**Kick-off: folding stand for marching bass drums**

Bass drummers need somewhere to put the drum in rehearsals and when the band plays standing still, on a field or on stadium steps. We want a folding, height-adjustable stand that one player can set up without tools.

**Drums.** 14 to 32 inch shells (356 to 813 mm), weighing 5 to 15 kg. The shell must touch nothing hard.

**Height.** The top of the drum rest, at its lowest, is no more than 1,550 mm above the ground. It rises at least 450 mm from there. Moving any of these drums up or down takes no more than 100 N by hand, and locking the height no more than 80 N.

**Strength.** Once locked, the stand carries 400 N pressing down on the drum rest.

**Ground.** On the flat, it stands within a 1 m circle. On steps, one side can stand up to 350 mm higher than the rest with the drum still level.

**Transport.** It may come apart into two pieces, neither longer than 1,050 mm. Bands are used to stands of 3.2 kg, so that is the mass target.

**Environment.** Rain, mud, and storage in trucks, from -30 to 80 °C.

**Business.** 2,000 stands a year at a factory cost below $90. We make band hardware in aluminium. Each new shape has to get by with cheap tooling, and two assemblers build every stand at a bench, with no time for hand fitting.

The designer's answer:

**What the numbers ask for**

Three times the heaviest drum is 3 × 15 × 9.81 = 441 N, so I size for 450 N rather than the 400 N asked. The harder demand is the hand force. I expect the moving part of the stand to weigh about 2 kg, so a 15 kg drum hangs on the player's arm with 17 × 9.81 = 167 N. A plain telescopic tube with a clamp fails at once. A crank and a 5 mm lead screw would do it, but 450 mm takes 90 turns. A gas spring takes the weight with no action by the player.

I choose 100 N at the top of the travel, which rises to about 135 N at the bottom. The heavy drum then needs 67 N at the top. A 5 kg drum needs 135 - 7 × 9.81 = 66 N to push it down from just above the bottom. Gas pressure follows temperature, so these become about 84 N at -30 °C and 94 N at 80 °C.

**Three legs that must pass each other**

Three feet stand firm on any ground. For the step, my first thought is a front leg that shortens. It stands 49° from the ground, so 350 mm of step needs 350 / sin 49° = 464 mm out of a 500 mm leg, which leaves nothing to brace. Instead the whole front leg, with its brace, slides up the mast on two collars of its own. The two rear legs share another two.

On the flat, the front and rear leg pivots are only 19 mm apart in height, so full rings round the mast would collide. Each collar is therefore a half tube with inturned edges that hook into dovetail grooves in the mast. Front and rear collars use opposite halves and pass with 3 mm between them.

An M6 hand screw bears on the groove between the hooks and pulls the collar outward until they wedge. Fingers pushing 40 N on each end of a 38 mm handle give 1.5 N m, or about 1,250 N of screw force. At a friction of 0.2, the tip and the hooks together hold at least 500 N. The rear leg collar needs about 310 N at full load. The front brace collar has a knurled thumb screw, because a 38 mm handle cannot turn in the 25 mm between its braces.

The mast is 43 mm across and 775 mm long. Its groove floors are 3.8 mm thick front and back, where the screws press, and 1.2 mm at the sides.

**The lift and its lock**

A 29 mm inner tube slides in the mast with the gas spring inside it, rod down. Travel is 508 mm of the spring's 520 mm. The tube lands on a rubber buffer below, and acetal shoes meet the clamp jaws above, so the spring never reaches its own ends. Its two end caps rock on cross pins, which keeps side load off the rod. At full lift the shoes and jaws still guide the tube 220 mm apart.

A screw clamp would lock the tube, but the player has a drum in one hand. I use a cam lever that draws a slit collar shut on two acetal jaws. With 700 N in the draw bolt, a band round the tube holds about 2π × 700 × 0.2 = 880 N. The 1.2 mm throw, plus greased friction of 0.1 at the 10 mm cam and 6 mm pin radii, asks 700 × (1.2 + 1.6) / 57 = 34 N at the lever. The cam stops 10° past centre on a flat heel. Four disc springs give 1 mm in all, so the grip survives when the jaws shrink in frost.

**Holding 14 and 32 inch drums**

A rigid four-point saddle 350 mm wide would take every drum. The smallest would wedge in it, though, touching 64° from the bottom of its shell, and the saddle would not fold. I make the rest like an umbrella: four arms pivot on an upper hub, and four links run down to a sliding hub. Raising that hub steepens and folds the arms. Rubber balls carry the shell.

The price is force. With 450 N straight down, the links push the sliding hub down with about 1,290 N when the arms stand 33° above level. A 32 inch drum also spreads the arms, which makes it about 1,560 N. Worst is a 14 inch drum at 40°, where the balls stand 195 mm out from the arms' pivots and 164 mm above them. It also pushes each ball outward with 119 N, and a radian of arm moves the hub 63.6 mm, so the hub carries (450 × 195 + 4 × 119 × 164) / 63.6, or about 2,600 N. I don't trust friction with that, so the hand screw's 4.5 mm point enters one of seven holes, 8 mm apart. Bearing over the point's 3 mm length is 2,600 / (4.5 × 3) = 193 MPa, under 6061-T6's yield of 240 MPa. But the point itself bends with 2,600 × 1.5 / 8.95 = 436 MPa, and the upper hub's 4 mm one, pulled up with 2,150 N, with 513 MPa. Soft 304 yields at about 205 MPa, so both must be thicker or of harder steel. A small memory stop below the hub finds the same hole next time.

The cradle lifts off for packing. A spigot and a half sleeve join it to the inner tube.

**Making it at $90**

Cast collars and hubs would look natural. But a casting tool at, say, $15,000 adds $7.50 to each stand in the first year, and there are several shapes. Extrusion dies are far cheaper, so nearly all the aluminium is 6061-T6 sawn from profiles, then drilled or milled and anodised. This asks for one constant section per piece, with a thick boss wherever a thread goes. All fourteen braces, arms and links share one 20 × 6 mm hollow bar, and both hubs are the same piece. Welding is out, since it would soften the T6 tubes.

Shoes, jaws and plugs are injection moulded with thin, even walls. Feet and ball tips are compression moulded EPDM. The spring's caps, the spigot, the barrel pin and the brass thrust piece are turned. The hand screws' studs and handles are headed in stainless steel. We buy the gas spring, buffer, thumb screw, bolts, nuts, washers, pins and disc springs.

**Order of assembly**

The four collars go on the mast first. The gas spring, with its caps and buffer, goes into the inner tube and is pinned. The shoes are laid on the tube, and the whole lift slides in from below and is pinned to the mast. Jaws, clamp collar and lever follow, then the legs and braces. The cradle is built apart and fitted last.

**Check against the brief**

- Drums: met by diameter, if the hole suits the drum. Shell depth and hoops are to be tested, as the balls also stand about 350 mm apart along the shell. Common 14 inch (356 mm) deep shells would rest on their hoops there, so the balls must come closer together. With the arms at 33°, a 32 inch shell clears the post by about 100 mm. A 14 inch shell would touch the arms there, so it needs the next hole up, at 40°, where it clears the post by about 75 mm.
- Lowest height: met. 1,372 mm with the arms at 33°, and under 1,480 mm even with the arms folded up; 1,550 mm is allowed.
- Rise: met, 508 mm for 450 mm.
- Hand force: to be tested. It is 94 N at worst on paper, and seal and guide friction may take it past 100 N. The spring must drop to 95 N, which evens frost and heat out at 88 and 86 N, and leaves 12 N for friction.
- Locking force: met on paper, 34 N of 80 N greased. I estimate 70 N if the grease is lost; to be tested.
- 400 N locked: not shown straight down or through a 32 inch drum, which bends the sliding hub's point with 232 MPa, until both hubs' screws are strengthened and tested, and then only with the sliding hub's screw in a hole. Between holes it holds the empty cradle, not a heavy drum. That could drop a drum, so a spring plunger, sized for the hub's 2,600 N, must replace the screw and find its hole unaided, to be tested with a 15 kg drum laid on between holes. Missed through the smallest drums: a 14 inch one at 40° wedges the balls apart with about 110 N sideways on each arm and would bend them. The arms need a thicker bar and wider forks, worked out for that force, at some cost in mass. Three times such a drum's own 5 kg puts 39 N sideways on each arm, or about 100 MPa in the bar, which it takes; the forks are still to be worked out.
- 1 m circle: met, 870 mm over the feet.
- Step: met, 404 mm for 350 mm.
- Packed length: met, 938 mm for the tripod and about 550 mm for the cradle, of 1,050 mm.
- Mass: missed. I estimate 5.35 kg against 3.2 kg. The gas spring alone is about 0.5 kg, and the grooved tubes and strong collars take much of the rest. Without the spring it would still be 4.85 kg, and the thicker arms and the ballast come on top, so I ask the buyer: will bands carry all that?
- No tools: met. Every setting has a hand screw or the lever.
- Weather: anodised aluminium, stainless steel, plastics and a drained mast suit it; to be tested, above all the painted steel gas spring inside.
- Cost: not costed; quotes must show it below $90 before dies are ordered. Shared profiles and cheap dies serve it, though the thicker arms need a die of their own.
- No hand fitting: not shown. The profiles' tolerances must be worked out against the 0.2 to 0.3 mm play.

Some weak spots stay open, the first above all: the compact footprint makes the stand easy to tip. With a 15 kg, 32 inch drum at full height, about 200 N of weight acts 204 mm inside the nearest edge, and the drum's centre is 2.25 m up, so a sideways push of about 18 N tips it. Big drums should be played low, though even at the bottom 200 × 204 / 1,742 = 23 N is enough. Each leg needs a ballast bag by its foot, its weight worked out for wind and knocks and proved by tipping tests. It will be heavy, as 10 kg shared among the three legs adds only 9 N at full height.

With the lever open and no drum, the lift rises by itself, damped to 0.15 m/s, and pulling it down takes about 115 N at 20 °C, and more in heat. It could strike a face, so it needs a catch at the bottom. Hand screws forced past about 2 N m may start to mark the grooves, by my estimate, so shorter handles are to be tried. The gas spring's stroke has to be ordered specially. The spigot needs play to slip on, so the cradle leans by about half a degree, until closer tolerances allow less.

**Open points**

The model that follows doesn't have these yet:

- Ballast bags, hub plunger, stronger upper hub screw, thicker arms, closer balls, 95 N spring and lift catch: each holds up release.
- Mass: the buyer's answer is needed before dies are ordered.

design.py (build123d, millimetres) builds the pieces and their assembly, and ends with product, the parts list, where each made piece names the folder of its shop programs. Its other words: bodies: what moves as one, the first standing still; joins: how the copies of a body hold; joints: a tree, each at 0 in the pose drawn; after: joints that move first; holds_by: the pair that keeps a setting, or hand, or load; stops: copies that meet at the end of a range; loops: pins that close a linkage; order: each copy with the way it comes from, and how far; show: about six seconds of the product at work; carries: the load of its use; yearly: how many are made in a year; spec: the ratings, loads, sizes and flows of such a product. Part 1 of 2:

FILE: design.py
"""Marching bass drum stand: folding tripod, gas-lifted mast and four-arm cradle."""
from collections import namedtuple
from math import acos, atan2, copysign, cos, degrees, radians, sin, tan

from build123d import *


PLAY = 0.2  # a side, at pivots and keys
M6, PIVOT_D, CLEAR_D, CLINCH_HOLE, CROSS_PIN_D = 6, 6.2, 6.6, 8.7, 4  # all threads are ISO M6 x 1; ISO 8752 pins
HEX_AF, HEX_H = 10, 4  # ISO 4017 head, ISO 7040 nut
WASHER_D, WASHER_BORE, WASHER_T, SPACER_D, SPACER_T = 12, 6.4, 1.6, 12.7, 4.8  # 1/2 x 3/16 inch spacers
EDGE, BLEND = 0.5, 1.5
DIAGONALS = (45, 135, 225, 315)

# Fluted tubes with four dovetail grooves, on which collars slide with play a side. Behind the grooves the bore has flats, lands wide,
# given across x and y. Walls are as thin as they can be extruded, but thicker where T-screws load them
Tube = namedtuple("Tube", "d floor groove play bore flats lands flutes flute_step")
BIG = Tube(d=43, floor=18.2, groove=12.6, play=0.3, bore=40, flats=(34, 34), lands=(11.6, 11.6), flutes=4, flute_step=12)
SMALL = Tube(d=29, floor=11.5, groove=10.6, play=0.2, bore=25.2, flats=(19.6, 19.6), lands=(10, 10), flutes=3, flute_step=15)
MAST, POST = BIG._replace(flats=(34, 28.8), lands=(14, 8)), SMALL._replace(flats=(16.8, 16.8), lands=(13, 13))
DOVETAIL, LIP_R, HOOK_R, FLAT_SLOPE, FLUTE_R, FLUTE_DEPTH, FINE_FLUTE, FLUTE_STEP = 55, 0.4, 0.3, 25, 1.2, 0.5, 0.3, 3
CLAMP_Z, SEAM_Z, POST_L = 799, 976, 251
MAST_Z, CLAMP_SEAT, INNER_L = 42, 18, 880
MAST_TOP, INNER_Z, POST_TOP = CLAMP_Z + CLAMP_SEAT, SEAM_Z - INNER_L, SEAM_Z + POST_L
MAST_L = MAST_TOP - MAST_Z

# Tripod
LEG_L, LEG_SPAN, BRACE_L, REAR_REACH = 500, 380, 270, 43
REAR_SPLAY, FRONT_SPLAY, REAR_BRACE_SLOPE = 44, 41, 2
REAR_BRACE_REACH = REAR_REACH + LEG_SPAN * sin(radians(REAR_SPLAY)) - BRACE_L * cos(radians(REAR_BRACE_SLOPE))
BAR_W, BAR_T, BAR_R, BAR_FACE, BAR_WALL, BAR_WEB = 20, 6, 2.5, 13, 1.5, 5
FOOT_D, LEG_PLUG_D, LEG_PLUG_H, PLUG_RIM = 44, 41, 6, 1.5
FOOT_SHANK, FOOT_CORE, LEG_PLUG_SHANK, POST_PLUG_SHANK, PLUG_WALL, WALL, DRAFT = 22, 28, 14, 7.5, 1.5, 2, 1
SQUEEZE, BARB, BARB_L, BARB_SLOPE = 0.4, 0.7, 3, 10  # a side, where soft pieces are pushed on

# Half collars: top, bottom and screw count from the pivot; the boss, and stock, reach and foot of the ears from the tube's axis
HALF_GAP, BAND_T, BAND_W, EAR_T, EAR_R, EARS_W = 1.5, 4.5, 10, 3, 9, 15
SINGLE_FLUTES, TWIN_FLUTES, SLEEVE_FLUTES = (36, 45, 54), (24, 34), (46, 58, 70)
BOSS_W, BOSS_R, SEAT_W = 14, 30.5, 9
BRACKET_W = EARS_W + 2 * (PLAY + EAR_T)
BRACE_Y = BRACKET_W / 2 + PLAY + WASHER_T + BAR_T / 2
Collar = namedtuple("Collar", "ears width stock reach foot top bottom screw wall boss", defaults=[3.2, BOSS_R])
BRACKET = Collar((0,), BRACKET_W, stock=49.5, reach=40, foot=25, top=EAR_R, bottom=-46, screw=-18, wall=2.4, boss=24.5)
REAR_LEG = Collar((-60, 60), EARS_W, stock=52.5, reach=REAR_REACH, foot=30, top=102, bottom=-43, screw=35)
REAR_BRACE = REAR_LEG._replace(reach=REAR_BRACE_REACH, foot=28, top=43, bottom=-EAR_R, screw=17)
FRONT_LEG = Collar((0,), EARS_W, stock=60.5, reach=51, foot=31, top=28, bottom=-79, screw=-60, wall=3.8)
FRONT_BRACE = FRONT_LEG._replace(reach=34, top=EAR_R, bottom=-49, screw=-32)
NOTCH_R, NOTCH_AT, NOTCH_SLOPE, NOTCH_L = 4.5, 100, 45, 14

# Lift: an 18/8 gas strut stands rod down between two caps, which rock on cross pins. The lift's own stops keep it off both ends of its stroke
LIFT, STROKE, GAS_D, GAS_L, ROD_D, ROD_OUT, GAS_STUD, GLAND_L = 508, 520, 18, 565, 8, 11, 10, 25
END_FLANGE, END_CORE_D, END_CORE_L, DRAIN_GAP, BUFFER_D, BUFFER_T = 3, 20, 22, 1, 28, 4
TOP_CAP_L, CAP_HOLE, CAP_PIN, CAP_PLAY, END_PIN_L, TOP_PIN_L = 26, 14, 19, 0.3, 45, 24
JAW_RIBS, SHOE_RIBS, RIB_STEP, RIB_T, RIB_R, RIB_DRAFT = 7, 4, 6.6, 2, 0.8, 0.6
SHOE_GAP, SHOE_PLAY, PIP_D, PIP_L, PIP_AT = 8, 0.3, 6, 4.6, 14
END_CAP_D, TOP_CAP_D = min(MAST.flats) - 2 * CAP_PLAY, min(SMALL.flats) - 2 * CAP_PLAY
END_CAP_Z, END_CAP_TOP = MAST_Z - DRAIN_GAP, INNER_Z - BUFFER_T
END_CAP_L, GAS_Z = END_CAP_TOP - END_CAP_Z, END_CAP_TOP + ROD_OUT
TOP_CAP_Z = GAS_Z + GAS_L
END_PIN_Z, TOP_PIN_Z = END_CAP_TOP - CAP_PIN, TOP_CAP_Z + CAP_PIN

# Lever clamp
CLAMP_D, CLAMP_L, CLAMP_FLUTES, TAB_W, TAB_H = 48, 62, 24, 11, 3
PIN_X, PIN_UP, PIN_D, PIN_PLAY, PIN_CHAMFER = -33, 46, 12, 0.06, 1
CAM_R, CAM_ARC, THROW, OVER_CENTRE = 10, 210, 1.2, 10
BLADE_X, BLADE_T, HEEL, WEB, KNEE, TOE_L, TOE_SLOPE = -5.5, 3, 7.5, 15, 57, 12, 23
LEVER_RADII = (12, 6, 1.4, 1.4, 3, 10, 1)  # neck, knee, toe twice, inner knee, web, heel
LEVER_W, LEVER_SLOT, SLOT_WAY, SLOT_PAST, LEVER_OPEN = 18, 6.5, 71, 2, 150
LIP_D, LIP_H, LUGS_W, LUG_END, BOLT_Y, SLIT = 39, 2, 20, 39.5, 31.5, 4
BACK_SHIFT, BACK_Y, WINDOW_H, WINDOW_Y, JAW_PLAY = 4, 24.5, 20, 1, 0.2
THRUST_D, THRUST_HEAD_D, THRUST_HEAD, KEY_W, KEY_T = 13.5, 18, 3, 7.6, 1.4
DISCS, DISC_D, DISC_BORE, DISC_T, DISC_FREE, DISC_FITTED = 4, 12.5, 6.2, 0.7, 1, 0.75  # DIN 2093 A 12.5 disc springs in series
PIN_Z, JAW_Z = CLAMP_Z + PIN_UP, CLAMP_Z + (CLAMP_SEAT + CLAMP_L - LIP_H) / 2
CAM_X = PIN_X + CAM_R + THROW * cos(radians(OVER_CENTRE))
THRUST_L = -CAM_X - DISCS * DISC_FITTED - LUGS_W / 2
SHOES_Z = (INNER_Z + PIP_AT, JAW_Z - (JAW_RIBS + SHOE_RIBS - 2) * RIB_STEP / 2 - RIB_T - LIFT)  # the upper pair meets the jaws at full lift

# Cradle
HUB_D, HUB_H, HUB_REACH, FORK_END, FORK_RIBS = 35, 22, 34, 41, 4
ARM_L, ARM_MID, ARM_RISE, LINK_L = 255, 128, 33, 254
BALL_D, BALL_CUT, NECK_D, NECK_L, POST_PLUG_D, POST_PLUG_H = 34, 6, 25, 27, 27, 5
SLEEVE_L, SLEEVE_DOWN, SLEEVE_SCREW, SLEEVE_BOSS_R, STOP_L, STOP_Z = 54, 23, 14.5, 25, 14, 1031
FORK_ROOT, HUB_BOSS_R, HUB_FOLD, INDEX_STEP, INDEX_HOLES = 20, 23, 32, 8, 7
HUB_SCREW_L, HUB_DOG_D = 12, 4  # ISO 4028
SLEEVE_WALL, SLEEVE_BOSS_W, SET_SCREW_L, LATCH_D = 6, 20, 16, 7
SPIGOT_AF, SPIGOT_DOWN, SPIGOT_UP, SPIGOT_TOP_D, SPIGOT_R, BEAD_D, BEAD_L = 18, 50, 40, 16, 0.4, 16.3, 8
SPIGOT_PLAY = 0.4  # a side; the set screw holds the spigot off centre, and the inner tube must still slip on
SPIGOT_LOW_D = SMALL.bore - 2 * SPIGOT_PLAY
FORK_W, ARM_Y, HUB_Z = BAR_T + 2 * (PLAY + EAR_T), (BAR_T + WASHER_T + PLAY) / 2, POST_TOP - HUB_H / 2
LINK_RISE = degrees(acos(ARM_MID * cos(radians(ARM_RISE)) / LINK_L))
SLIDER_Z = HUB_Z + ARM_MID * sin(radians(ARM_RISE)) - LINK_L * sin(radians(LINK_RISE))

# T-screws with a dog point; reach counts from the tip to the handle's middle
HANDLE_D, HANDLE_L, HANDLE_R, SHORT_REACH = 10, 38, 3.5, 32
LONG_REACH, KNURL_D, KNURL_L, STUD_PAST, BLANK_D, RUN_OUT, LOCK_TURNS = 39, 6.1, 6.5, 1.5, 5.35, 1.2, 17
DOG_D, DOG_L, THUMB_L, THUMB_D, THUMB_H = 4.5, 3, 25, 20, 8

UP, DOWN, OUTWARD = (Align.CENTER, Align.CENTER, Align.MIN), (Align.CENTER, Align.CENTER, Align.MAX), (Align.MIN, Align.CENTER)


def polar(length, angle):
    return Vector(length, 0).rotate(Axis.Z, angle)


def side(z=0):
    """The plane of a cross hole along x."""
    return Plane((0, 0, z), z_dir=(1, 0, 0))


def on_circle(sketch, radius):
    return sketch.vertices().filter_by(lambda v: abs(Vector(v).length - radius) < 0.01)


# Extruded sections

def grooved(tube, grooves):
    with BuildSketch() as outline:
        Circle(tube.d / 2)
        with PolarLocations(tube.floor, grooves, 90):
            Trapezoid(tube.groove, tube.d / 2 - tube.floor, DOVETAIL, rotation=-90, align=(Align.CENTER, Align.MIN), mode=Mode.SUBTRACT)
        fillet(outline.vertices() - on_circle(outline, tube.d / 2), HOOK_R + tube.play)
        fillet(on_circle(outline, tube.d / 2), LIP_R)
    return outline.sketch


def bore_section(tube, grow=0):
    """The outline of what bears on the flats and corners of a bore."""
    with BuildSketch() as bore:
        Circle(tube.bore / 2 + grow)
        Rectangle(*(size + 2 * grow for size in tube.flats), mode=Mode.INTERSECT)
    return bore.sketch


def tube_section(tube):
    depth = (tube.bore - min(tube.flats)) / 2
    with BuildSketch() as bore:
        Circle(tube.bore / 2)
        for size, land, start in zip(tube.flats, tube.lands, (0, 90)):
            with PolarLocations(size / 2, 2, start):
                Trapezoid(land + 2 * depth / tan(radians(FLAT_SLOPE)), depth, FLAT_SLOPE, rotation=90, align=(Align.CENTER, Align.MAX), mode=Mode.SUBTRACT)
        fillet(bore.vertices(), EDGE)
    with BuildSketch() as section:
        add(grooved(tube, 4))
        for k in range(tube.flutes):
            with PolarLocations(tube.d / 2 + FLUTE_R - FINE_FLUTE, 4, DIAGONALS[0] + (k - (tube.flutes - 1) / 2) * tube.flute_step):
                Circle(FLUTE_R, mode=Mode.SUBTRACT)
        add(bore.sketch, mode=Mode.SUBTRACT)
    return section.sketch


def half_section(tube, wall, boss, boss_w, flutes, ears=None):
    """A half tube whose edges hook into two opposite grooves, with a boss for a screw on its back."""
    outer = tube.d / 2 + wall
    with BuildSketch() as section:
        Circle(outer)
        RectangleRounded(boss, boss_w, BLEND, align=OUTWARD)
        if ears:
            add(ears)
        fillet(on_circle(section, outer), BLEND)
        with Locations([polar(outer + FLUTE_R - FINE_FLUTE, sign * angle) for angle in flutes for sign in (1, -1)]):
            Circle(FLUTE_R, mode=Mode.SUBTRACT)
        offset(grooved(tube, 2), tube.play, mode=Mode.SUBTRACT)
        split(bisect_by=Plane.YZ.offset(HALF_GAP))
    return section.sketch


def collar_section(collar):
    single = len(collar.ears) == 1
    with BuildSketch() as ears:
        RectangleRounded(2 * BAND_W, BIG.d + 2 * BAND_T, BLEND)
        with Locations(((HALF_GAP + BAND_W) / 2, 0)), GridLocations(FLUTE_STEP, BIG.d + 2 * (BAND_T + FLUTE_R - FINE_FLUTE), 2, 2):
            Circle(FLUTE_R, mode=Mode.SUBTRACT)
        for angle in collar.ears:
            with Locations(Rot(Z=angle)), GridLocations(0, collar.width - EAR_T, 1, 2):
                RectangleRounded(collar.stock, EAR_T, LIP_R, align=OUTWARD)
        if single:
            Rectangle(collar.boss, collar.width - EAR_T, align=OUTWARD)
    with BuildSketch() as section:
        add(half_section(BIG, collar.wall, collar.boss, BOSS_W, SINGLE_FLUTES if single else TWIN_FLUTES, ears.sketch))
        if collar is BRACKET:  # the screw clamps the groove's floor between this rib and a nut in the leg
            with Locations((BIG.floor, 0)):
                RectangleRounded(collar.boss - BIG.floor - EDGE, SEAT_W, LIP_R, align=OUTWARD)
            fillet(on_circle(section, BIG.d / 2 + BIG.play).group_by(Axis.X)[-1], LIP_R)
    return section.sketch


def sleeve_section():
    return half_section(SMALL, SLEEVE_WALL, SLEEVE_BOSS_R, SLEEVE_BOSS_W, SLEEVE_FLUTES)


def bar_section():
    corner = Vector(BAR_T / 2 - BAR_R, BAR_W / 2 - BAR_R) + polar(BAR_R + FLUTE_R - FINE_FLUTE, 60)
    with BuildSketch() as section:
        RectangleRounded(BAR_T, BAR_W, BAR_R)
        SlotOverall(BAR_W - 2 * BAR_WALL, BAR_T - 2 * BAR_WALL, rotation=90, mode=Mode.SUBTRACT)
        Rectangle(BAR_T - BAR_WALL, BAR_WEB)  # bears the bolts' heads and nuts
        fillet(section.vertices().filter_by_position(Axis.Y, -BAR_WEB, BAR_WEB), FLUTE_R)
        for steps in ((2 * corner.X, 2 * corner.Y), (BAR_T + 2 * (FLUTE_R - FINE_FLUTE), BAR_FACE)):
            with GridLocations(*steps, 2, 2):
                Circle(FLUTE_R, mode=Mode.SUBTRACT)
    return section.sketch


def hub_section():
    with BuildSketch() as fork:
        Rectangle(FORK_END, FORK_W, align=OUTWARD)
        with Locations((FORK_END, 0)):
            SlotOverall(2 * (FORK_END - FORK_ROOT), BAR_T + 2 * PLAY, mode=Mode.SUBTRACT)
        fillet(fork.vertices().group_by(Axis.X)[-1], EAR_T / 3)
        with Locations((HUB_REACH, 0)), GridLocations(FLUTE_STEP, FORK_W + 2 * (FLUTE_R - FINE_FLUTE), FORK_RIBS, 2):
            Circle(FLUTE_R, mode=Mode.SUBTRACT)
    with BuildSketch() as section:
        Circle(HUB_D / 2)
        RectangleRounded(HUB_BOSS_R, BOSS_W, EDGE, align=OUTWARD)
        with PolarLocations(0, 4, DIAGONALS[0]), Locations((0, ARM_Y)):
            add(fork.sketch)
        fillet(on_circle(section, HUB_D / 2), BLEND)
        fillet(section.vertices().sort_by_distance((FORK_ROOT, -BOSS_W / 2))[0], LIP_R)
        Circle(SMALL.d / 2 + SMALL.play, mode=Mode.SUBTRACT)
        with Locations((SMALL.floor + SMALL.play, 0)):  # a key in the post's rear groove carries the thread down to the screw's point
            RectangleRounded(2 * EAR_T, KEY_W, LIP_R, align=OUTWARD)
        fillet(on_circle(section, SMALL.d / 2 + SMALL.play), LIP_R)
    return section.sketch


def clamp_section():
    with BuildSketch() as section:
        Circle(CLAMP_D / 2)
        with PolarLocations(CLAMP_D / 2 + FLUTE_R - FLUTE_DEPTH, CLAMP_FLUTES):
            Circle(FLUTE_R, mode=Mode.SUBTRACT)
        with Locations((0, BACK_SHIFT)):  # the wall thickens toward the lugs
            Circle(CLAMP_D / 2 - FLUTE_DEPTH)
        Rectangle(2 * BACK_Y, 2 * BACK_Y, mode=Mode.INTERSECT)
        RectangleRounded(LUGS_W, LUG_END, BLEND, align=(Align.CENTER, Align.MIN))
        fillet(section.vertices().filter_by_position(Axis.Y, BACK_Y - EDGE, BACK_Y + EDGE), LIP_R)
        Rectangle(LUGS_W / 2 + HEX_H, BOLT_Y - (HEX_AF + PLAY) / 2, align=Align.MIN)  # a ledge keeps the draw bolt from turning
        Circle(LIP_D / 2, mode=Mode.SUBTRACT)
    return section.sketch


def lever_section():
    """An eccentric eye, shut just past centre on its flat heel, and a blade with an inturned toe."""
    cam, back = polar(THROW, OVER_CENTRE), BLADE_X + BLADE_T
    neck, heel, toe = cam + polar(CAM_R, CAM_ARC), cam + polar(CAM_R, 0), Vector(BLADE_X, -KNEE) + polar(TOE_L, -TOE_SLOPE)
    with BuildSketch() as section:
        with BuildLine():
            CenterArc(cam, CAM_R, 0, CAM_ARC)
            FilletPolyline(neck, (BLADE_X, neck.Y - (BLADE_X - neck.X) / tan(radians(CAM_ARC))), (BLADE_X, -KNEE), toe,
                           toe + polar(BLADE_T, 90 - TOE_SLOPE), (back, BLADE_T * tan(radians(90 - TOE_SLOPE) / 2) - KNEE),
                           (back, -WEB), (heel.X, -HEEL), heel, radius=LEVER_RADII)
        make_face()
    return section.sketch


def ear_edge(collar):
    """The milled edge of a pair of ears: x from the tube's axis, y up from the pivot."""
    centre = Vector(collar.reach, 0)
    low, high = Vector(collar.foot, collar.bottom), Vector(collar.foot, collar.top)
    start, end = [degrees(atan2(v.Y, v.X) - copysign(acos(EAR_R / v.length), v.Y)) for v in (low - centre, high - centre)]
    with BuildLine() as edge:
        if collar.bottom < -EAR_R:
            Line(low, centre + polar(EAR_R, start))
        if collar is REAR_LEG:  # a notch clears the top of the spread leg
            end = NOTCH_AT
            notch = CenterArc(centre + polar(EAR_R + NOTCH_R, end), NOTCH_R, end + 180, NOTCH_SLOPE - 90 - end)
            FilletPolyline(notch @ 1, notch @ 1 + polar(NOTCH_L, NOTCH_SLOPE), high, radius=NOTCH_R)
        elif collar.top > EAR_R:
            Line(centre + polar(EAR_R, end), high)
        CenterArc(centre, EAR_R, start, end - start)
    return edge.wire()


# Tubes; each hole lies at a height and in a direction, and goes through one wall or both

WallHole = namedtuple("WallHole", "z angle d both", defaults=[False])
MAST_HOLES = [WallHole(END_PIN_Z - MAST_Z, 90, CROSS_PIN_D, both=True)]
LEG_HOLES = [WallHole(LEG_L - BRACKET.top + BRACKET.screw - down, 0, CLINCH_HOLE) for down in (0, LEG_SPAN)]
INNER_HOLES = [WallHole(TOP_PIN_Z - INNER_Z, 0, CROSS_PIN_D, both=True), WallHole(INNER_L - SLEEVE_SCREW, 180, LATCH_D),
               *(WallHole(z - INNER_Z, 0, PIVOT_D, both=True) for z in SHOES_Z)]
# The links push the sliding hub down with three times the drum's weight, so the point of its T-screw stands in one of a row of holes
POST_HOLES = [WallHole(SLEEVE_SCREW, 180, CLEAR_D), WallHole(HUB_Z - SEAM_Z, 90, HUB_DOG_D + PLAY / 2),
              *(WallHole(SLIDER_Z + HUB_FOLD - k * INDEX_STEP - SEAM_Z, 90, DOG_D + PLAY) for k in range(INDEX_HOLES))]


def tube_piece(tube, length, holes):
    with BuildPart() as piece:
        extrude(tube_section(tube), length)
        for z, angle, d, both in holes:
            with BuildSketch(side(z).rotated((0, 0, angle))):
                Circle(d / 2)
            extrude(amount=tube.d, both=both, mode=Mode.SUBTRACT)
    return piece.part


def make_mast():
    return tube_piece(MAST, MAST_L, MAST_HOLES)


def make_leg():
    return tube_piece(BIG, LEG_L, LEG_HOLES)


def make_inner_tube():
    return tube_piece(SMALL, INNER_L, INNER_HOLES)


def make_cradle_post():
    return tube_piece(POST, POST_L, POST_HOLES)


# Collars and hubs

def collar_piece(collar):
    edge = ear_edge(collar)
    low, *_, high = edge.vertices().sort_by(Axis.Y)
    with BuildSketch() as waste:
        with BuildLine():
            add(edge)
            Polyline(low, (collar.stock + 1, low.Y), (collar.stock + 1, high.Y), high)
        make_face()
        with Locations((collar.reach, 0)):
            Circle(PIVOT_D / 2)
    with BuildPart() as piece:
        extrude(Pos(Z=collar.bottom) * collar_section(collar), collar.top - collar.bottom)
        for angle in collar.ears:
            extrude(Plane.XZ.rotated((0, 0, angle)) * waste.sketch, collar.width / 2 + BLEND, both=True, mode=Mode.SUBTRACT)
        with BuildSketch(side(collar.screw)):
            Circle((CLEAR_D if collar is BRACKET else M6) / 2)
        extrude(amount=collar.boss, mode=Mode.SUBTRACT)
    return piece.part


def make_leg_bracket():
    return collar_piece(BRACKET)


def make_rear_leg_collar():
    return collar_piece(REAR_LEG)


def make_rear_brace_collar():
    return collar_piece(REAR_BRACE)


def make_front_leg_collar():
    return collar_piece(FRONT_LEG)


def make_front_brace_collar():
    return collar_piece(FRONT_BRACE)


def sleeve_piece(bottom, length, screws):
    with BuildPart() as piece:
        extrude(Pos(Z=bottom) * sleeve_section(), length)
        with BuildSketch(*[side(z) for z in screws]):
            Circle(M6 / 2)
        extrude(amount=SLEEVE_BOSS_R, mode=Mode.SUBTRACT)
    return piece.part


def make_coupling_sleeve():
    """Bridges the seam. A set screw passes through the post's wall and a T-screw through the inner tube's:
    each presses the spigot to the far side of its tube, and so wedges that tube in the sleeve's hooks."""
    return sleeve_piece(-SLEEVE_DOWN, SLEEVE_L, (-SLEEVE_SCREW, SLEEVE_SCREW))


def make_memory_stop():
    return sleeve_piece(-STOP_L / 2, STOP_L, (0,))

def make_hub():
    """The forks stand off centre, so that the same hub upside down carries the links beside the arms."""
    with BuildPart() as hub:
        extrude(Pos(Z=-HUB_H / 2) * hub_section(), HUB_H)
        with PolarLocations(HUB_REACH, 4, DIAGONALS[0]), Locations((0, ARM_Y)):
            Cylinder(PIVOT_D / 2, FORK_W + 1, rotation=(90, 0, 0), mode=Mode.SUBTRACT)
        with BuildSketch(side()):
            Circle(M6 / 2)
        extrude(amount=HUB_BOSS_R, mode=Mode.SUBTRACT)
    return hub.part


# Flat tubes

def bar_piece(length, second_hole, round_end):
    far = length if round_end else length + BAR_W
    with BuildPart() as bar:
        with BuildSketch(Plane.YZ.offset(-BAR_W / 2)):
            add(bar_section())
        extrude(amount=length + (BAR_W if round_end else BAR_W / 2))
        with BuildSketch(Plane.XZ):
            SlotCenterPoint((far / 2, 0), (EDGE, 0), BAR_W + EDGE)
            with Locations((0, 0), (second_hole, 0)):
                Circle(PIVOT_D / 2, mode=Mode.SUBTRACT)
        extrude(amount=BAR_T, both=True, mode=Mode.INTERSECT)
    return bar.part


def make_brace():
    return bar_piece(BRACE_L, BRACE_L, round_end=True)


def make_link():
    return bar_piece(LINK_L, LINK_L, round_end=True)

def make_arm():
    return bar_piece(ARM_L, ARM_MID, round_end=False)


# Lever clamp. It is set by spinning the open lever on the draw bolt, and by sixths of a turn at the bolt's ledge.
# The shut lever narrows the slit by 1.8, but the collar is drawn relaxed

def make_clamp_collar():
    """The lower ring is screwed round the mast. A window in the back frees the upper ring, which the lever draws shut on the jaws."""
    with BuildPart() as collar:
        extrude(clamp_section(), CLAMP_L)
        Cylinder(BIG.d / 2, CLAMP_L - LIP_H, align=UP, mode=Mode.SUBTRACT)
        Cone(BIG.d / 2 + EDGE, BIG.d / 2, EDGE, align=UP, mode=Mode.SUBTRACT)
        Box(SLIT, LUG_END, CLAMP_L, align=(Align.CENTER, Align.MIN, Align.MIN), mode=Mode.SUBTRACT)
        with BuildSketch(Plane.YZ):
            with Locations((WINDOW_Y, CLAMP_SEAT)):
                SlotOverall(2 * LUG_END, WINDOW_H, align=Align.MIN)
            with Locations((BOLT_Y, PIN_UP)):
                Circle(CLEAR_D / 2)
            with Locations((BOLT_Y, CLAMP_SEAT / 2)):
                Circle(M6 / 2)
        extrude(amount=CLAMP_D, both=True, mode=Mode.SUBTRACT)
        with BuildSketch(Plane.YZ), Locations((BOLT_Y, CLAMP_SEAT / 2)):
            Circle(CLEAR_D / 2)
        extrude(amount=-LUGS_W, mode=Mode.SUBTRACT)
    return collar.part


def ribbed_shell(outline, ribs, gap, top=None):
    """One side of a moulded bush: a thin shell on the inner tube, with drafted ribs out to the outline."""
    end = (ribs - 1) * RIB_STEP / 2
    with BuildPart() as shell:
        with BuildSketch(Plane.XZ), GridLocations(0, RIB_STEP, 1, ribs):
            Trapezoid(RIB_T, BIG.d / 2 + 1, 90 - RIB_DRAFT, rotation=-90, align=(Align.CENTER, Align.MIN))
        extrude(amount=BIG.d, both=True)
        with Locations((0, 0, -end)):
            Cylinder(SMALL.d / 2 + WALL, end + (top or end), align=UP)
        split(bisect_by=Plane.YZ.offset(gap))
        fillet(shell.edges().filter_by(GeomType.ELLIPSE), RIB_R)
        Hole(SMALL.d / 2)
        extrude(outline, 2 * end, both=True, mode=Mode.INTERSECT)
    return shell.part


def make_clamp_jaw():
    rim = CLAMP_Z + CLAMP_L - JAW_Z
    shell = ribbed_shell(Circle(BIG.d / 2 - JAW_PLAY), JAW_RIBS, HALF_GAP, rim + TAB_H)
    with BuildPart() as jaw:
        add(shell)
        with BuildSketch(Plane.YZ), Locations((0, rim + TAB_H)), GridLocations(BIG.d + TAB_W, 0, 2, 1):
            RectangleRounded(BIG.d, 2 * TAB_H, EDGE)
        extrude(amount=BIG.d, mode=Mode.SUBTRACT)  # leaves the tab that stands out of the collar
        with Locations((SMALL.d / 2 - PLAY, 0)), GridLocations(0, KEY_W - KEY_T, 1, 2):  # keys in the tube's groove
            Box(2 * KEY_T, KEY_T, (JAW_RIBS - 1) * RIB_STEP - 2 * WALL)
        fillet(jaw.edges(Select.NEW), EDGE)
    return jaw.part


def make_cam_lever():
    with BuildPart() as lever:
        extrude(Pos(Z=-LEVER_W / 2) * lever_section(), LEVER_W, dir=(0, 0, 1))
        Hole(PIN_D / 2)
        with PolarLocations(CAM_R - SLOT_PAST, 1, SLOT_WAY):  # the slot's floor meets the draw bolt when the lever is open
            Box(2 * CAM_R, 4 * CAM_R, LEVER_SLOT, mode=Mode.SUBTRACT)
    return lever.part


def make_barrel_pin():
    with BuildPart() as pin:
        Cylinder((PIN_D - PIN_PLAY) / 2, LEVER_W)
        chamfer(pin.edges().filter_by(GeomType.CIRCLE), PIN_CHAMFER)
        with Locations(side()):
            Hole(M6 / 2)
    return pin.part


def make_thrust_piece():
    with BuildPart() as thrust:
        Cylinder(THRUST_HEAD_D / 2, THRUST_HEAD, align=UP)
        Cylinder(THRUST_D / 2, THRUST_L, align=UP)
        chamfer(thrust.edges().sort_by(Axis.Z)[-1], EDGE)
        Hole(CLEAR_D / 2)
    return thrust.part


# Inside the tubes

def make_guide_shoe():  # rides on the inner tube by its pip, and runs in two corners of the mast's bore
    with BuildPart() as shoe:
        add(ribbed_shell(bore_section(MAST, -SHOE_PLAY), SHOE_RIBS, SHOE_GAP))
        with BuildSketch(side().offset(SMALL.d / 2 + EDGE)):
            Circle(PIP_D / 2)
            Circle(PIP_D / 2 - WALL, mode=Mode.SUBTRACT)
        extrude(amount=-PIP_L - EDGE, taper=RIB_DRAFT)
    return shoe.part


def make_end_cap():  # carries the gas strut and the buffer; its flange keeps the rear collars on, and rain drains over it
    with BuildPart() as cap:
        Cylinder(END_CAP_D / 2, END_CAP_L, align=UP)
        Cylinder(BIG.d / 2, END_FLANGE, align=DOWN)
        chamfer([cap.edges().sort_by(Axis.Z)[end] for end in (0, -1)], EDGE)
        with Locations(cap.faces().sort_by(Axis.Z)[0]):
            Hole(END_CORE_D / 2, END_CORE_L)
        with Locations((0, 0, END_CAP_L)):
            Hole(M6 / 2, CAP_HOLE)
        with Locations(side(END_CAP_L - CAP_PIN)):
            Hole((CROSS_PIN_D + CAP_PLAY) / 2)
    return cap.part


def make_top_cap():
    with BuildPart() as cap:
        Cylinder(TOP_CAP_D / 2, TOP_CAP_L, align=UP)
        chamfer(cap.edges().filter_by(GeomType.CIRCLE), EDGE)
        Hole(M6 / 2, CAP_HOLE)
        with Locations(side(CAP_PIN)):
            Hole((CROSS_PIN_D + CAP_PLAY) / 2)
    return cap.part


def make_spigot():
    """Its square end bears in the stiff corners of the inner tube. The set screw clamps it at a bead, about which it follows the T-screw."""
    with BuildPart() as spigot:
        Cylinder(SPIGOT_LOW_D / 2, SPIGOT_DOWN, align=DOWN)
        Cylinder(SPIGOT_TOP_D / 2, SPIGOT_UP, align=UP)
        fillet(spigot.edges().filter_by_position(Axis.Z, -EDGE, EDGE).sort_by(SortBy.LENGTH)[0], SPIGOT_R)
        chamfer([spigot.edges().sort_by(Axis.Z)[end] for end in (0, -1)], BLEND)
        with Locations((0, 0, SLEEVE_SCREW)):
            Cylinder(BEAD_D / 2, BEAD_L)
        Box(SPIGOT_AF, SPIGOT_AF, 2 * SPIGOT_DOWN, mode=Mode.INTERSECT)
    return spigot.part


# T-screws: the stud's knurled end is pressed into the handle's reamed hole; the knurl is drawn plain

def stud_piece(reach):
    with BuildPart() as stud:
        Cylinder(DOG_D / 2, DOG_L, align=UP)
        with Locations((0, 0, DOG_L)):
            Cylinder(M6 / 2, reach + STUD_PAST - KNURL_L - RUN_OUT - DOG_L, align=UP)
        with Locations((0, 0, reach + STUD_PAST)):
            Cylinder(BLANK_D / 2, KNURL_L + RUN_OUT, align=DOWN)
            Cylinder(KNURL_D / 2, KNURL_L, align=DOWN)
        chamfer(stud.edges().sort_by(Axis.Z)[-1], EDGE)
        chamfer(stud.edges().sort_by(Axis.Z)[0], PLAY)
    return stud.part


def make_short_t_screw():
    return stud_piece(SHORT_REACH)


def make_long_t_screw():
    return stud_piece(LONG_REACH)


def make_t_handle():
    with BuildPart() as handle:
        Cylinder(HANDLE_D / 2, HANDLE_L)
        fillet(handle.edges().filter_by(GeomType.CIRCLE), HANDLE_R)
        with BuildSketch(side().offset(STUD_PAST)):
            Circle(M6 / 2)
        extrude(amount=-HANDLE_D, mode=Mode.SUBTRACT)
    return handle.part


# Rubber and soft plastic

def make_foot():
    with BuildPart() as foot:
        Sphere(FOOT_D / 2)
        split(bisect_by=Plane.XY, keep=Keep.BOTTOM)
        extrude(bore_section(BIG, SQUEEZE), FOOT_SHANK)
        chamfer(foot.edges().group_by(Axis.Z)[-1], BLEND)
        for k in (1, 2):
            extrude(Pos(Z=k * FOOT_SHANK / 3) * bore_section(BIG, BARB), BARB_L, taper=BARB_SLOPE)
        Cylinder(FOOT_CORE / 2, FOOT_SHANK, align=UP, mode=Mode.SUBTRACT)
        Sphere(FOOT_CORE / 2, mode=Mode.SUBTRACT)
    return foot.part


def make_ball_tip():
    with BuildPart() as tip:
        Sphere(BALL_D / 2)
        split(bisect_by=Plane.XY.offset(-BALL_CUT))
        Cylinder(NECK_D / 2, NECK_L, align=DOWN)
        fillet(tip.edges().filter_by(Plane.XY).filter_by(lambda e: e.length > NECK_D), 2 * EDGE)
        with BuildSketch():  # socket
            RectangleRounded(BAR_W - 2 * SQUEEZE, BAR_T - 2 * SQUEEZE, BAR_R - SQUEEZE)
        extrude(amount=-NECK_L, mode=Mode.SUBTRACT)
        with BuildSketch(Plane.XY.offset(-BARB_L)):  # gripping ring
            Rectangle(BAR_W, BAR_T)
            RectangleRounded(BAR_W - 2 * BARB, BAR_T - 2 * BARB, BAR_R - BARB, mode=Mode.SUBTRACT)
        extrude(amount=-BARB_L)
    return tip.part


def plug_piece(tube, d, height, shank):
    with BuildPart() as dome:
        with BuildSketch(Plane.XZ):
            with BuildLine():
                Polyline((d / 2, PLUG_RIM), (d / 2, -shank), (0, -shank), (0, height))
                TangentArc((0, height), (d / 2, PLUG_RIM), tangent=(1, 0))
            make_face()
        revolve(axis=Axis.Z)
    with BuildPart() as hollow:
        extrude(Pos(Z=-shank) * bore_section(tube, SQUEEZE - PLUG_WALL), shank + height, taper=DRAFT)
        add(Pos(Z=-WALL) * dome.part, mode=Mode.INTERSECT)
    with BuildPart() as plug:
        add(dome.part)
        split(bisect_by=Plane.XY)
        extrude(bore_section(tube, SQUEEZE), -shank, taper=DRAFT)
        chamfer(plug.edges().group_by(Axis.Z)[0], EDGE)
        for z in range(BARB_L, int(shank) - BARB_L, 2 * BARB_L):
            extrude(Pos(Z=-z) * bore_section(tube, BARB), -BARB_L, taper=BARB_SLOPE)
        add(hollow.part, mode=Mode.SUBTRACT)
    return plug.part


def make_leg_plug():
    return plug_piece(BIG, LEG_PLUG_D, LEG_PLUG_H, LEG_PLUG_SHANK)


def make_post_plug():
    return plug_piece(POST, POST_PLUG_D, POST_PLUG_H, POST_PLUG_SHANK)


# Bought parts

def make_button_screw(length):  # ISO 7380 M6
    with BuildPart() as screw:
        with BuildSketch(Plane.XZ):
            with BuildLine():
                rim = Polyline((2.6, 3.3), (0, 3.3), (0, -length), (2.4, -length), (M6 / 2, 0.6 - length), (M6 / 2, 0), (5.25, 0), (5.25, 0.5))
                RadiusArc(rim @ 0, rim @ 1, 5.5)
            make_face()
        revolve(axis=Axis.Z)
        with BuildSketch(Plane.XY.offset(3.3)):
            RegularPolygon(2, 6, major_radius=False)
        extrude(amount=-2.1, mode=Mode.SUBTRACT)
    return screw.part


def make_hex_bolt(length):  # ISO 4017 M6
    with BuildPart() as bolt:
        with BuildSketch():
            RegularPolygon(HEX_AF / 2, 6, major_radius=False)
        extrude(amount=HEX_H)
        Cylinder(M6 / 2, length, align=DOWN)
        chamfer(bolt.edges().sort_by(Axis.Z)[0], 0.6)
    return bolt.part


def make_set_screw(length, dog=False):  # ISO 4026 M6, or ISO 4028 with a dog point
    with BuildPart() as screw:
        Cylinder(M6 / 2, length - DOG_L * dog, align=DOWN)
        chamfer(screw.edges().sort_by(Axis.Z)[0], 0.6)
        if dog:
            Cylinder(HUB_DOG_D / 2, length, align=DOWN)
        with BuildSketch():
            RegularPolygon(1.5, 6, major_radius=False)
        extrude(amount=-2.3, mode=Mode.SUBTRACT)
    return screw.part


def make_thumb_screw():  # its knurled head turns between the front braces
    with BuildPart() as screw:
        Cylinder(THUMB_D / 2, THUMB_H, align=UP)
        chamfer(screw.edges().filter_by(GeomType.CIRCLE), EDGE)
        Cylinder(M6 / 2, THUMB_L, align=DOWN)
        chamfer(screw.edges().sort_by(Axis.Z)[0], 0.6)
    return screw.part


def make_clinch_nut():  # M6, set from inside the leg over a horn
    with BuildPart() as nut:
        Cylinder(5.5, 4, align=UP)
        Cylinder(CLINCH_HOLE / 2, 0.9, align=DOWN)
        Hole(M6 / 2)
    return nut.part


def make_spring_pin(length):  # ISO 8752
    with BuildPart() as pin:
        Cylinder(CROSS_PIN_D / 2, length)
        chamfer(pin.edges().filter_by(GeomType.CIRCLE), EDGE)
        Hole(CROSS_PIN_D / 2 - 0.8)
    return pin.part


def make_disc_spring():  # as the shut lever presses it
    with BuildPart() as disc:
        with BuildSketch(Plane.XZ), Locations((0, -DISC_FITTED / 2)):
            Polygon((DISC_D / 2, 0), (DISC_D / 2, DISC_T), (DISC_BORE / 2, DISC_FITTED), (DISC_BORE / 2, DISC_FITTED - DISC_T), align=None)
        revolve(axis=Axis.Z)
    return disc.part


def make_lock_nut():  # ISO 7040 M6
    with BuildPart() as nut:
        with BuildSketch():
            RegularPolygon(HEX_AF / 2, 6, major_radius=False)
        extrude(amount=5.2)
        with Locations(nut.faces().sort_by(Axis.Z)[-1]):
            Cone(4.7, 4, 1.8, align=UP)
        Hole(M6 / 2)
    return nut.part


def make_washer(d, thickness, bore=WASHER_BORE):
    with BuildPart() as washer:
        Cylinder(d / 2, thickness, align=UP)
        Hole(bore / 2)
    return washer.part


def make_gas_strut_cylinder():
    with BuildPart() as cylinder:
        Cylinder(GAS_D / 2, GAS_L, align=UP)
        Cylinder(M6 / 2, GAS_L + GAS_STUD, align=UP)
        Hole((ROD_D + PLAY) / 2, GAS_L - GAS_STUD)
    return cylinder.part


def make_gas_strut_rod():
    with BuildPart() as rod, Locations((0, 0, -ROD_OUT)):
        Cylinder(ROD_D / 2, ROD_OUT + GLAND_L + STROKE, align=UP)
        Cylinder(M6 / 2, GAS_STUD, align=DOWN)
    return rod.part


# Places. A pivot's frame has x along its bar and y along its bolt; head is the side of the bolts' heads

Leg = namedtuple("Leg", "hip knee root tube head")
Arm = namedtuple("Arm", "root elbow link head")


def pivot(azimuth, at, slope=0):
    return Rot(Z=azimuth) * Pos(at.X, 0, at.Y) * Rot(Y=-slope)


def across(place, y):
    """A head, nut or washer on a pivot, y to one side and facing outward."""
    return place * Pos(Y=y) * Rot(X=-copysign(90, y))


def leg_places(azimuth, splay, upper, lower, head):
    down, out = polar(1, splay - 90), polar(BRACKET.reach, splay)
    hip = Vector(upper.reach, FOOT_D / 2 - (down * (LEG_L - BRACKET.top) + out).Y)
    knee = hip + down * LEG_SPAN
    slope = -degrees(acos((knee.X - lower.reach) / BRACE_L))
    root = knee - polar(BRACE_L, slope)
    return Leg(pivot(azimuth, hip), pivot(azimuth, knee), pivot(azimuth, root, slope), pivot(azimuth, hip + out, splay) * Rot(Z=180), head)


def arm_places(azimuth, head):
    root, link = Vector(HUB_REACH, HUB_Z), Vector(HUB_REACH, SLIDER_Z)
    elbow = root + polar(ARM_MID, ARM_RISE)
    return Arm(pivot(azimuth, root, ARM_RISE) * Pos(Y=ARM_Y), pivot(azimuth, elbow), pivot(azimuth, link, LINK_RISE) * Pos(Y=-ARM_Y), head)


BACK, LEFT, FRONT, ALONG_X = Rot(Z=90), Rot(Z=180), Rot(Z=270), Rot(Y=90)
LEGS = [leg_places(90 + angle, REAR_SPLAY, REAR_LEG, REAR_BRACE, copysign(1, angle)) for angle in REAR_LEG.ears]
LEGS += [leg_places(270, FRONT_SPLAY, FRONT_LEG, FRONT_BRACE, 1)]
ARMS = [arm_places(azimuth, head) for azimuth, head in zip(DIAGONALS, (-1, 1, -1, 1))]
REAR_LEG_Z, REAR_BRACE_Z = LEGS[0].hip.position.Z, LEGS[0].root.position.Z
FRONT_LEG_Z, FRONT_BRACE_Z = LEGS[2].hip.position.Z, LEGS[2].root.position.Z

# Each pivot bolt: its place, and how far to the side its head bears
HIPS = [(leg.hip, leg.head * BRACKET_W / 2) for leg in LEGS]
BRACE_ENDS = [(end, leg.head * (BRACE_Y + BAR_T / 2)) for leg in LEGS for end in (leg.root, leg.knee)]
CRADLE_PIVOTS = [(at, arm.head * y) for arm in ARMS for at, y in ((arm.root, FORK_W / 2), (arm.elbow, ARM_Y + BAR_T / 2), (arm.link, FORK_W / 2))]

# The hand screw of each body that it locks. Its tip bears on a groove's floor, and a turn frees it.
# The sliding hub's and the cradle's pass into a hole in the tube, and take four turns to leave it
Lock = namedtuple("Lock", "parts reach tip loose", defaults=[360])
LOCKS = {
    "rear leg collar": Lock(["Long T-screw-1", "T-handle-1"], LONG_REACH, BACK * Pos(BIG.floor, 0, REAR_LEG_Z + REAR_LEG.screw)),
    "rear brace collar": Lock(["Long T-screw-2", "T-handle-2"], LONG_REACH, BACK * Pos(BIG.floor, 0, REAR_BRACE_Z + REAR_BRACE.screw)),
    "front leg collar": Lock(["Long T-screw-3", "T-handle-3"], LONG_REACH, FRONT * Pos(BIG.floor, 0, FRONT_LEG_Z + FRONT_LEG.screw)),
    "front brace collar": Lock(["Thumb screw-1"], THUMB_L, FRONT * Pos(BIG.floor, 0, FRONT_BRACE_Z + FRONT_BRACE.screw)),
    "sliding hub": Lock(["Long T-screw-4", "T-handle-4"], LONG_REACH, BACK * Pos(SMALL.floor - DOG_L, 0, SLIDER_Z), loose=1440),
    "memory stop": Lock(["Short T-screw-1", "T-handle-5"], SHORT_REACH, LEFT * Pos(SMALL.floor, 0, STOP_Z) * Rot(X=90)),
    "cradle": Lock(["Short T-screw-2", "T-handle-6"], SHORT_REACH, LEFT * Pos(SPIGOT_AF / 2, 0, SEAM_Z - SLEEVE_SCREW), loose=1440),
}
T_SCREWS = [lock for lock in LOCKS.values() if len(lock.parts) == 2]
PIVOT_BOLTS = {"Cradle bolt": 22, "Leg bolt": 30, "Brace bolt": 45}  # their lock nuts are left just free
FIXING_L, COLLAR_SCREW_L, DRAW_BOLT_L = 12, 20, 45

if __name__ == "__main__":
    leg_tube, bracket, foot, leg_plug, brace = make_leg(), make_leg_bracket(), make_foot(), make_leg_plug(), make_brace()
    hub, arm_bar, link, tip, jaw, shoe = make_hub(), make_arm(), make_link(), make_ball_tip(), make_clamp_jaw(), make_guide_shoe()
    long_t, short_t, handle = make_long_t_screw(), make_short_t_screw(), make_t_handle()
    screw, fixing = {name: make_button_screw(length) for name, length in PIVOT_BOLTS.items()}, make_button_screw(FIXING_L)
    nut, washer, spacer = make_lock_nut(), make_washer(WASHER_D, WASHER_T), make_washer(SPACER_D, SPACER_T)
    clinch_nut, disc = make_clinch_nut(), make_disc_spring()
    brackets = [leg.tube * Pos(Z=-down) for leg in LEGS for down in (0, LEG_SPAN)]
    assembly = Compound(children=[
        Pos(Z=MAST_Z) * make_mast(),  # Mast-1
        BACK * Pos(Z=END_CAP_Z) * make_end_cap(),  # End cap-1
        Pos(Z=END_CAP_TOP) * make_washer(BUFFER_D, BUFFER_T, ROD_D),  # Buffer-1
        BACK * Pos(Z=REAR_LEG_Z) * make_rear_leg_collar(),  # Rear leg collar-1
        BACK * Pos(Z=REAR_BRACE_Z) * make_rear_brace_collar(),  # Rear brace collar-1
        FRONT * Pos(Z=FRONT_LEG_Z) * make_front_leg_collar(),  # Front leg collar-1
        FRONT * Pos(Z=FRONT_BRACE_Z) * make_front_brace_collar(),  # Front brace collar-1
        *[leg.tube * Pos(Z=BRACKET.top - LEG_L) * leg_tube for leg in LEGS],  # Leg
        *[leg.tube * Pos(Z=BRACKET.top - LEG_L) * foot for leg in LEGS],  # Foot
        *[leg.tube * Pos(Z=BRACKET.top) * leg_plug for leg in LEGS],  # Leg plug
        *[at * bracket for at in brackets],  # Leg bracket
        *[leg.root * Pos(Y=y) * brace for leg in LEGS for y in (BRACE_Y, -BRACE_Y)],  # Brace
        Pos(Z=INNER_Z) * make_inner_tube(),  # Inner tube-1

        *[Pos(Z=z) * Rot(Z=angle) * shoe for z in SHOES_Z for angle in (0, 180)],  # Guide shoe
        Pos(Z=TOP_CAP_Z) * make_top_cap(),  # Top cap-1
        Pos(Z=GAS_Z) * make_gas_strut_cylinder(),  # Gas strut cylinder-1
        Pos(Z=GAS_Z) * make_gas_strut_rod(),  # Gas strut rod-1
        Pos(Z=CLAMP_Z) * make_clamp_collar(),  # Clamp collar-1
        *[turn * Pos(Z=JAW_Z) * jaw for turn in (FRONT, BACK)],  # Clamp jaw
        Pos(PIN_X, BOLT_Y, PIN_Z) * Rot(X=90) * make_cam_lever(),  # Cam lever-1
        Pos(PIN_X, BOLT_Y, PIN_Z) * Rot(X=90) * make_barrel_pin(),  # Barrel pin-1
        Pos(CAM_X, BOLT_Y, PIN_Z) * ALONG_X * make_thrust_piece(),  # Thrust piece-1

        *[Pos(-LUGS_W / 2 - (k + 0.5) * DISC_FITTED, BOLT_Y, PIN_Z) * Rot(Y=180 * k - 90) * disc for k in range(DISCS)],  # Disc spring
        Pos(Z=SEAM_Z) * make_cradle_post(),  # Cradle post-1
        LEFT * Pos(Z=SEAM_Z) * make_spigot(),  # Spigot-1
        Pos(Z=POST_TOP) * make_post_plug(),  # Post plug-1
        LEFT * Pos(Z=SEAM_Z) * make_coupling_sleeve(),  # Coupling sleeve-1
        LEFT * Pos(Z=STOP_Z) * make_memory_stop(),  # Memory stop-1
        BACK * Pos(Z=HUB_Z) * hub,  # Hub-1
        BACK * Pos(Z=SLIDER_Z) * Rot(X=180) * hub,  # Hub-2
        *[arm.root * arm_bar for arm in ARMS],  # Arm
        *[arm.link * link for arm in ARMS],  # Link
        *[arm.root * Pos(X=ARM_L) * ALONG_X * tip for arm in ARMS],  # Ball tip
        *[lock.tip * ALONG_X * long_t for lock in T_SCREWS if lock.reach == LONG_REACH],  # Long T-screw
        *[lock.tip * ALONG_X * short_t for lock in T_SCREWS if lock.reach == SHORT_REACH],  # Short T-screw
        *[lock.tip * Pos(X=lock.reach) * handle for lock in T_SCREWS],  # T-handle
        LOCKS["front brace collar"].tip * Pos(X=THUMB_L) * ALONG_X * make_thumb_screw(),  # Thumb screw-1
        *[across(at, y) * screw["Leg bolt"] for at, y in HIPS],  # Leg bolt
        *[across(at, -y) * nut for at, y in HIPS],  # Leg nut
        *[across(at, y) * screw["Brace bolt"] for at, y in BRACE_ENDS],  # Brace bolt
        *[across(at, -y) * nut for at, y in BRACE_ENDS],  # Brace nut
        *[across(leg.knee, sign * (BRACKET_W / 2 + PLAY)) * washer for leg in LEGS for sign in (1, -1)],  # Brace washer
        *[across(leg.root, sign * (EARS_W / 2 + PLAY)) * spacer for leg in LEGS for sign in (1, -1)],  # Brace spacer
        *[across(at, y) * screw["Cradle bolt"] for at, y in CRADLE_PIVOTS],  # Cradle bolt
        *[across(at, -y) * nut for at, y in CRADLE_PIVOTS],  # Cradle nut
        *[across(arm.elbow * Pos(Y=-WASHER_T), WASHER_T / 2) * washer for arm in ARMS],  # Arm washer
        Pos(LUGS_W / 2, BOLT_Y, PIN_Z) * ALONG_X * make_hex_bolt(DRAW_BOLT_L),  # Draw bolt-1
        Pos(-LUGS_W / 2, BOLT_Y, CLAMP_Z + CLAMP_SEAT / 2) * LEFT * ALONG_X * make_button_screw(COLLAR_SCREW_L),  # Collar screw, thread lock-1
        *[at * Pos(BRACKET.boss, 0, BRACKET.screw) * ALONG_X * fixing for at in brackets],  # Bracket screw, thread lock
        *[at * Pos(BIG.flats[0] / 2, 0, BRACKET.screw) * LEFT * ALONG_X * clinch_nut for at in brackets],  # Bracket nut
        BACK * Pos(SMALL.floor - DOG_L + HUB_SCREW_L, 0, HUB_Z) * ALONG_X * make_set_screw(HUB_SCREW_L, dog=True),  # Hub screw, thread lock-1
        BACK * Pos(MAST.floor - PLAY - END_PIN_L / 2, 0, END_PIN_Z) * ALONG_X * make_spring_pin(END_PIN_L),  # End pin-1
        Pos(Z=TOP_PIN_Z) * ALONG_X * make_spring_pin(TOP_PIN_L),  # Top pin-1
        LEFT * Pos(BEAD_D / 2 + SET_SCREW_L, 0, SEAM_Z + SLEEVE_SCREW) * ALONG_X * make_set_screw(SET_SCREW_L),  # Set screw, thread lock-1
    ])


# Travel. A leg's two collars go together until its brace lies along it. They go apart to their stops, which leave the knee
# 25 or more short of dead centre: the clamp collar above, and below the end cap's flange or, in front, the end pin
NEAR = LEG_SPAN - BRACE_L + 2
REAR_GAP, FRONT_GAP = REAR_LEG_Z - REAR_BRACE_Z, FRONT_LEG_Z - FRONT_BRACE_Z
REAR_DOWN, FRONT_DOWN = END_CAP_Z - REAR_BRACE_Z - REAR_BRACE.bottom, END_PIN_Z + CROSS_PIN_D / 2 - FRONT_BRACE_Z - FRONT_BRACE.bottom
REAR_UP, FRONT_UP = CLAMP_Z - REAR_LEG_Z - REAR_LEG.top, CLAMP_Z - FRONT_LEG_Z - FRONT_LEG.top
STOP_DOWN, STOP_UP = SEAM_Z - SLEEVE_DOWN + SLEEVE_L - STOP_Z + STOP_L / 2, SLIDER_Z - HUB_H / 2 - STOP_Z - STOP_L / 2

ALUMINIUM, TURNED_STEEL, HEADED_STEEL, SPRING_STEEL = "aluminium 6061-T6", "stainless steel 303", "stainless steel 304", "stainless spring steel 301"
BRASS, ACETAL, SOFT_PLASTIC, RUBBER = "brass C360", "acetal (POM)", "TPE", "rubber EPDM"
GAS_STRUT = f"gas spring {GAS_D}/{ROD_D}, stroke {STROKE}, 100 N, extension damped to 0.15 m/s, M6 studs"
ABOVE, BELOW, RIGHT_SIDE, LEFT_SIDE, BEHIND, IN_FRONT = [0, 0, 1], [0, 0, -1], [1, 0, 0], [-1, 0, 0], [0, 1, 0], [0, -1, 0]
FOLDED = {"sliding hub": HUB_FOLD, "rear leg collar": REAR_UP, "rear brace collar": REAR_DOWN, "front leg collar": FRONT_UP, "front brace collar": FRONT_DOWN}


def copies(names, *numbers):
    return [f"{name}-{n}" for name in names for n in numbers]


def way(place, x=0, y=0, z=0):
    return list((place * Pos(x, y, z)).position - place.position)


def made(*names, material=ALUMINIUM, finish="anodised aluminium", **more):
    return {name: {"folder": name.lower().replace(" ", "_").replace("-", "_"), "material": material, "finish": finish, **more} for name in names}


def stainless(standard, **more):
    return {"bought": standard, "material": HEADED_STEEL, "finish": "stainless steel", **more}


def male(start, end):
    return [{"male": True, "d": M6, "pitch": 1, "from": [0, 0, start], "to": [0, 0, end]}]


def female(tube, boss, *heights):
    return [{"male": False, "d": M6, "pitch": 1, "from": [boss, 0, z], "to": [tube.d / 2, 0, z]} for z in heights]


def hinge(moves, on, place):
    return {"name": moves, "type": "hinge", "on": on, "moves": moves, "at": list(place.position), "axis": way(place, y=1)}


def locked_slide(body, on, tube, span, after=(), **more):
    """A body that slides on a tube, and the hand screw that locks it."""
    lock = LOCKS[body]
    first = {f"{name} lock": LOCKS[name].loose for name, moved in ({body: True} | dict(after)).items() if moved} | dict(after)
    return [{"name": body, "type": "slide", "on": on, "moves": body, "at": [0, 0, lock.tip.position.Z], "axis": ABOVE, "range": span,
             "after": first, "holds_by": [lock.parts[0], tube], **more},
            {"name": f"{body} lock", "type": "screw", "pitch": 1, "on": body, "moves": f"{body} lock", "at": list(lock.tip.position),
             "axis": way(lock.tip, x=1), "range": [0, 360 * LOCK_TURNS], "comes_out": True}]


def put(names, come_from=None, travel=60):
    step = {"put": [names] if isinstance(names, str) else names}
    return step | {"from": come_from, "travel": travel} if come_from else step


def fit_locks(*bodies):
    for body in bodies:
        (stud, handle), outward = LOCKS[body].parts, way(LOCKS[body].tip, x=1)
        yield {"group": f"{body} lock", "steps": [put(stud), put(handle, outward)]}
        yield put(f"@{body} lock", outward, 20)


def fit_legs():
    for n, leg in enumerate(LEGS, 1):
        pair = (2 * n - 1, 2 * n)
        yield {"group": f"leg {n}", "steps": [
            put(f"Leg-{n}"), *[{"put": [f"Bracket nut-{k}"], "path": [way(leg.tube, x=-5), way(leg.tube, z=z)]} for k, z in zip(pair, (60, -130))],
            put(f"Leg bracket-{pair[0]}", way(leg.tube, z=1)), put(f"Leg bracket-{pair[1]}", way(leg.tube, z=-1), 130),
            put(copies(["Bracket screw, thread lock"], *pair), way(leg.tube, x=1)), put(f"Foot-{n}", way(leg.tube, z=-1)), put(f"Leg plug-{n}", way(leg.tube, z=1))]}
        yield put(f"@leg {n}", way(leg.hip, x=1))
        for k, y in zip(pair, (1, -1)):
            yield put(copies(["Brace washer", "Brace spacer"], k), way(leg.hip, y=y), 15)
            yield put(f"Brace-{k}", way(leg.hip, y=y), 15)
        yield put([f"Leg bolt-{n}", *copies(["Brace bolt"], *pair)], way(leg.hip, y=leg.head))
        yield put([f"Leg nut-{n}", *copies(["Brace nut"], *pair)], way(leg.hip, y=-leg.head), 15)


def fit_arms():
    for n, arm in enumerate(ARMS, 1):
        three = (3 * n - 2, 3 * n - 1, 3 * n)
        yield from [put(f"Arm-{n}", way(arm.root, x=1)), put(f"Arm washer-{n}", way(arm.root, y=-1)), put(f"Link-{n}", way(arm.elbow, x=1)),
                    put(copies(["Cradle bolt"], *three), way(arm.root, y=arm.head), 30),
                    put(copies(["Cradle nut"], *three), way(arm.root, y=-arm.head), 15), put(f"Ball tip-{n}", way(arm.root, x=1))]


product = {
    "name": "Marching bass drum stand",
    "yearly": 2000,
    "pieces": {
        **made("Mast", "Leg", "Inner tube", "Cradle post", "Leg bracket", "Brace", "Arm", "Link", "Clamp collar", "Spigot"),
        **made("Rear leg collar", threads=female(BIG, BOSS_R, REAR_LEG.screw)),
        **made("Rear brace collar", threads=female(BIG, BOSS_R, REAR_BRACE.screw)),
        **made("Front leg collar", threads=female(BIG, BOSS_R, FRONT_LEG.screw)),
        **made("Front brace collar", threads=female(BIG, BOSS_R, FRONT_BRACE.screw)),
        **made("Hub", threads=female(SMALL, HUB_BOSS_R, 0)),
        **made("Memory stop", threads=female(SMALL, SLEEVE_BOSS_R, 0)),
        **made("Coupling sleeve", threads=female(SMALL, SLEEVE_BOSS_R, -SLEEVE_SCREW, SLEEVE_SCREW)),
        **made("Cam lever", finish="#64182c anodised aluminium"),
        **made("Barrel pin", material=TURNED_STEEL, finish="stainless steel"),
        **made("Thrust piece", material=BRASS, finish="brass"),
        **made("T-handle", material=HEADED_STEEL, finish="stainless steel"),
        **made("Long T-screw", material=HEADED_STEEL, finish="stainless steel", threads=male(DOG_L, LONG_REACH + STUD_PAST - KNURL_L - RUN_OUT)),
        **made("Short T-screw", material=HEADED_STEEL, finish="stainless steel", threads=male(DOG_L, SHORT_REACH + STUD_PAST - KNURL_L - RUN_OUT)),
        **made("Clamp jaw", "Guide shoe", "End cap", "Top cap", material=ACETAL, finish="black plastic"),
        **made("Leg plug", "Post plug", material=SOFT_PLASTIC, finish="black plastic"),
        **made("Foot", "Ball tip", material=RUBBER, finish="black rubber"),
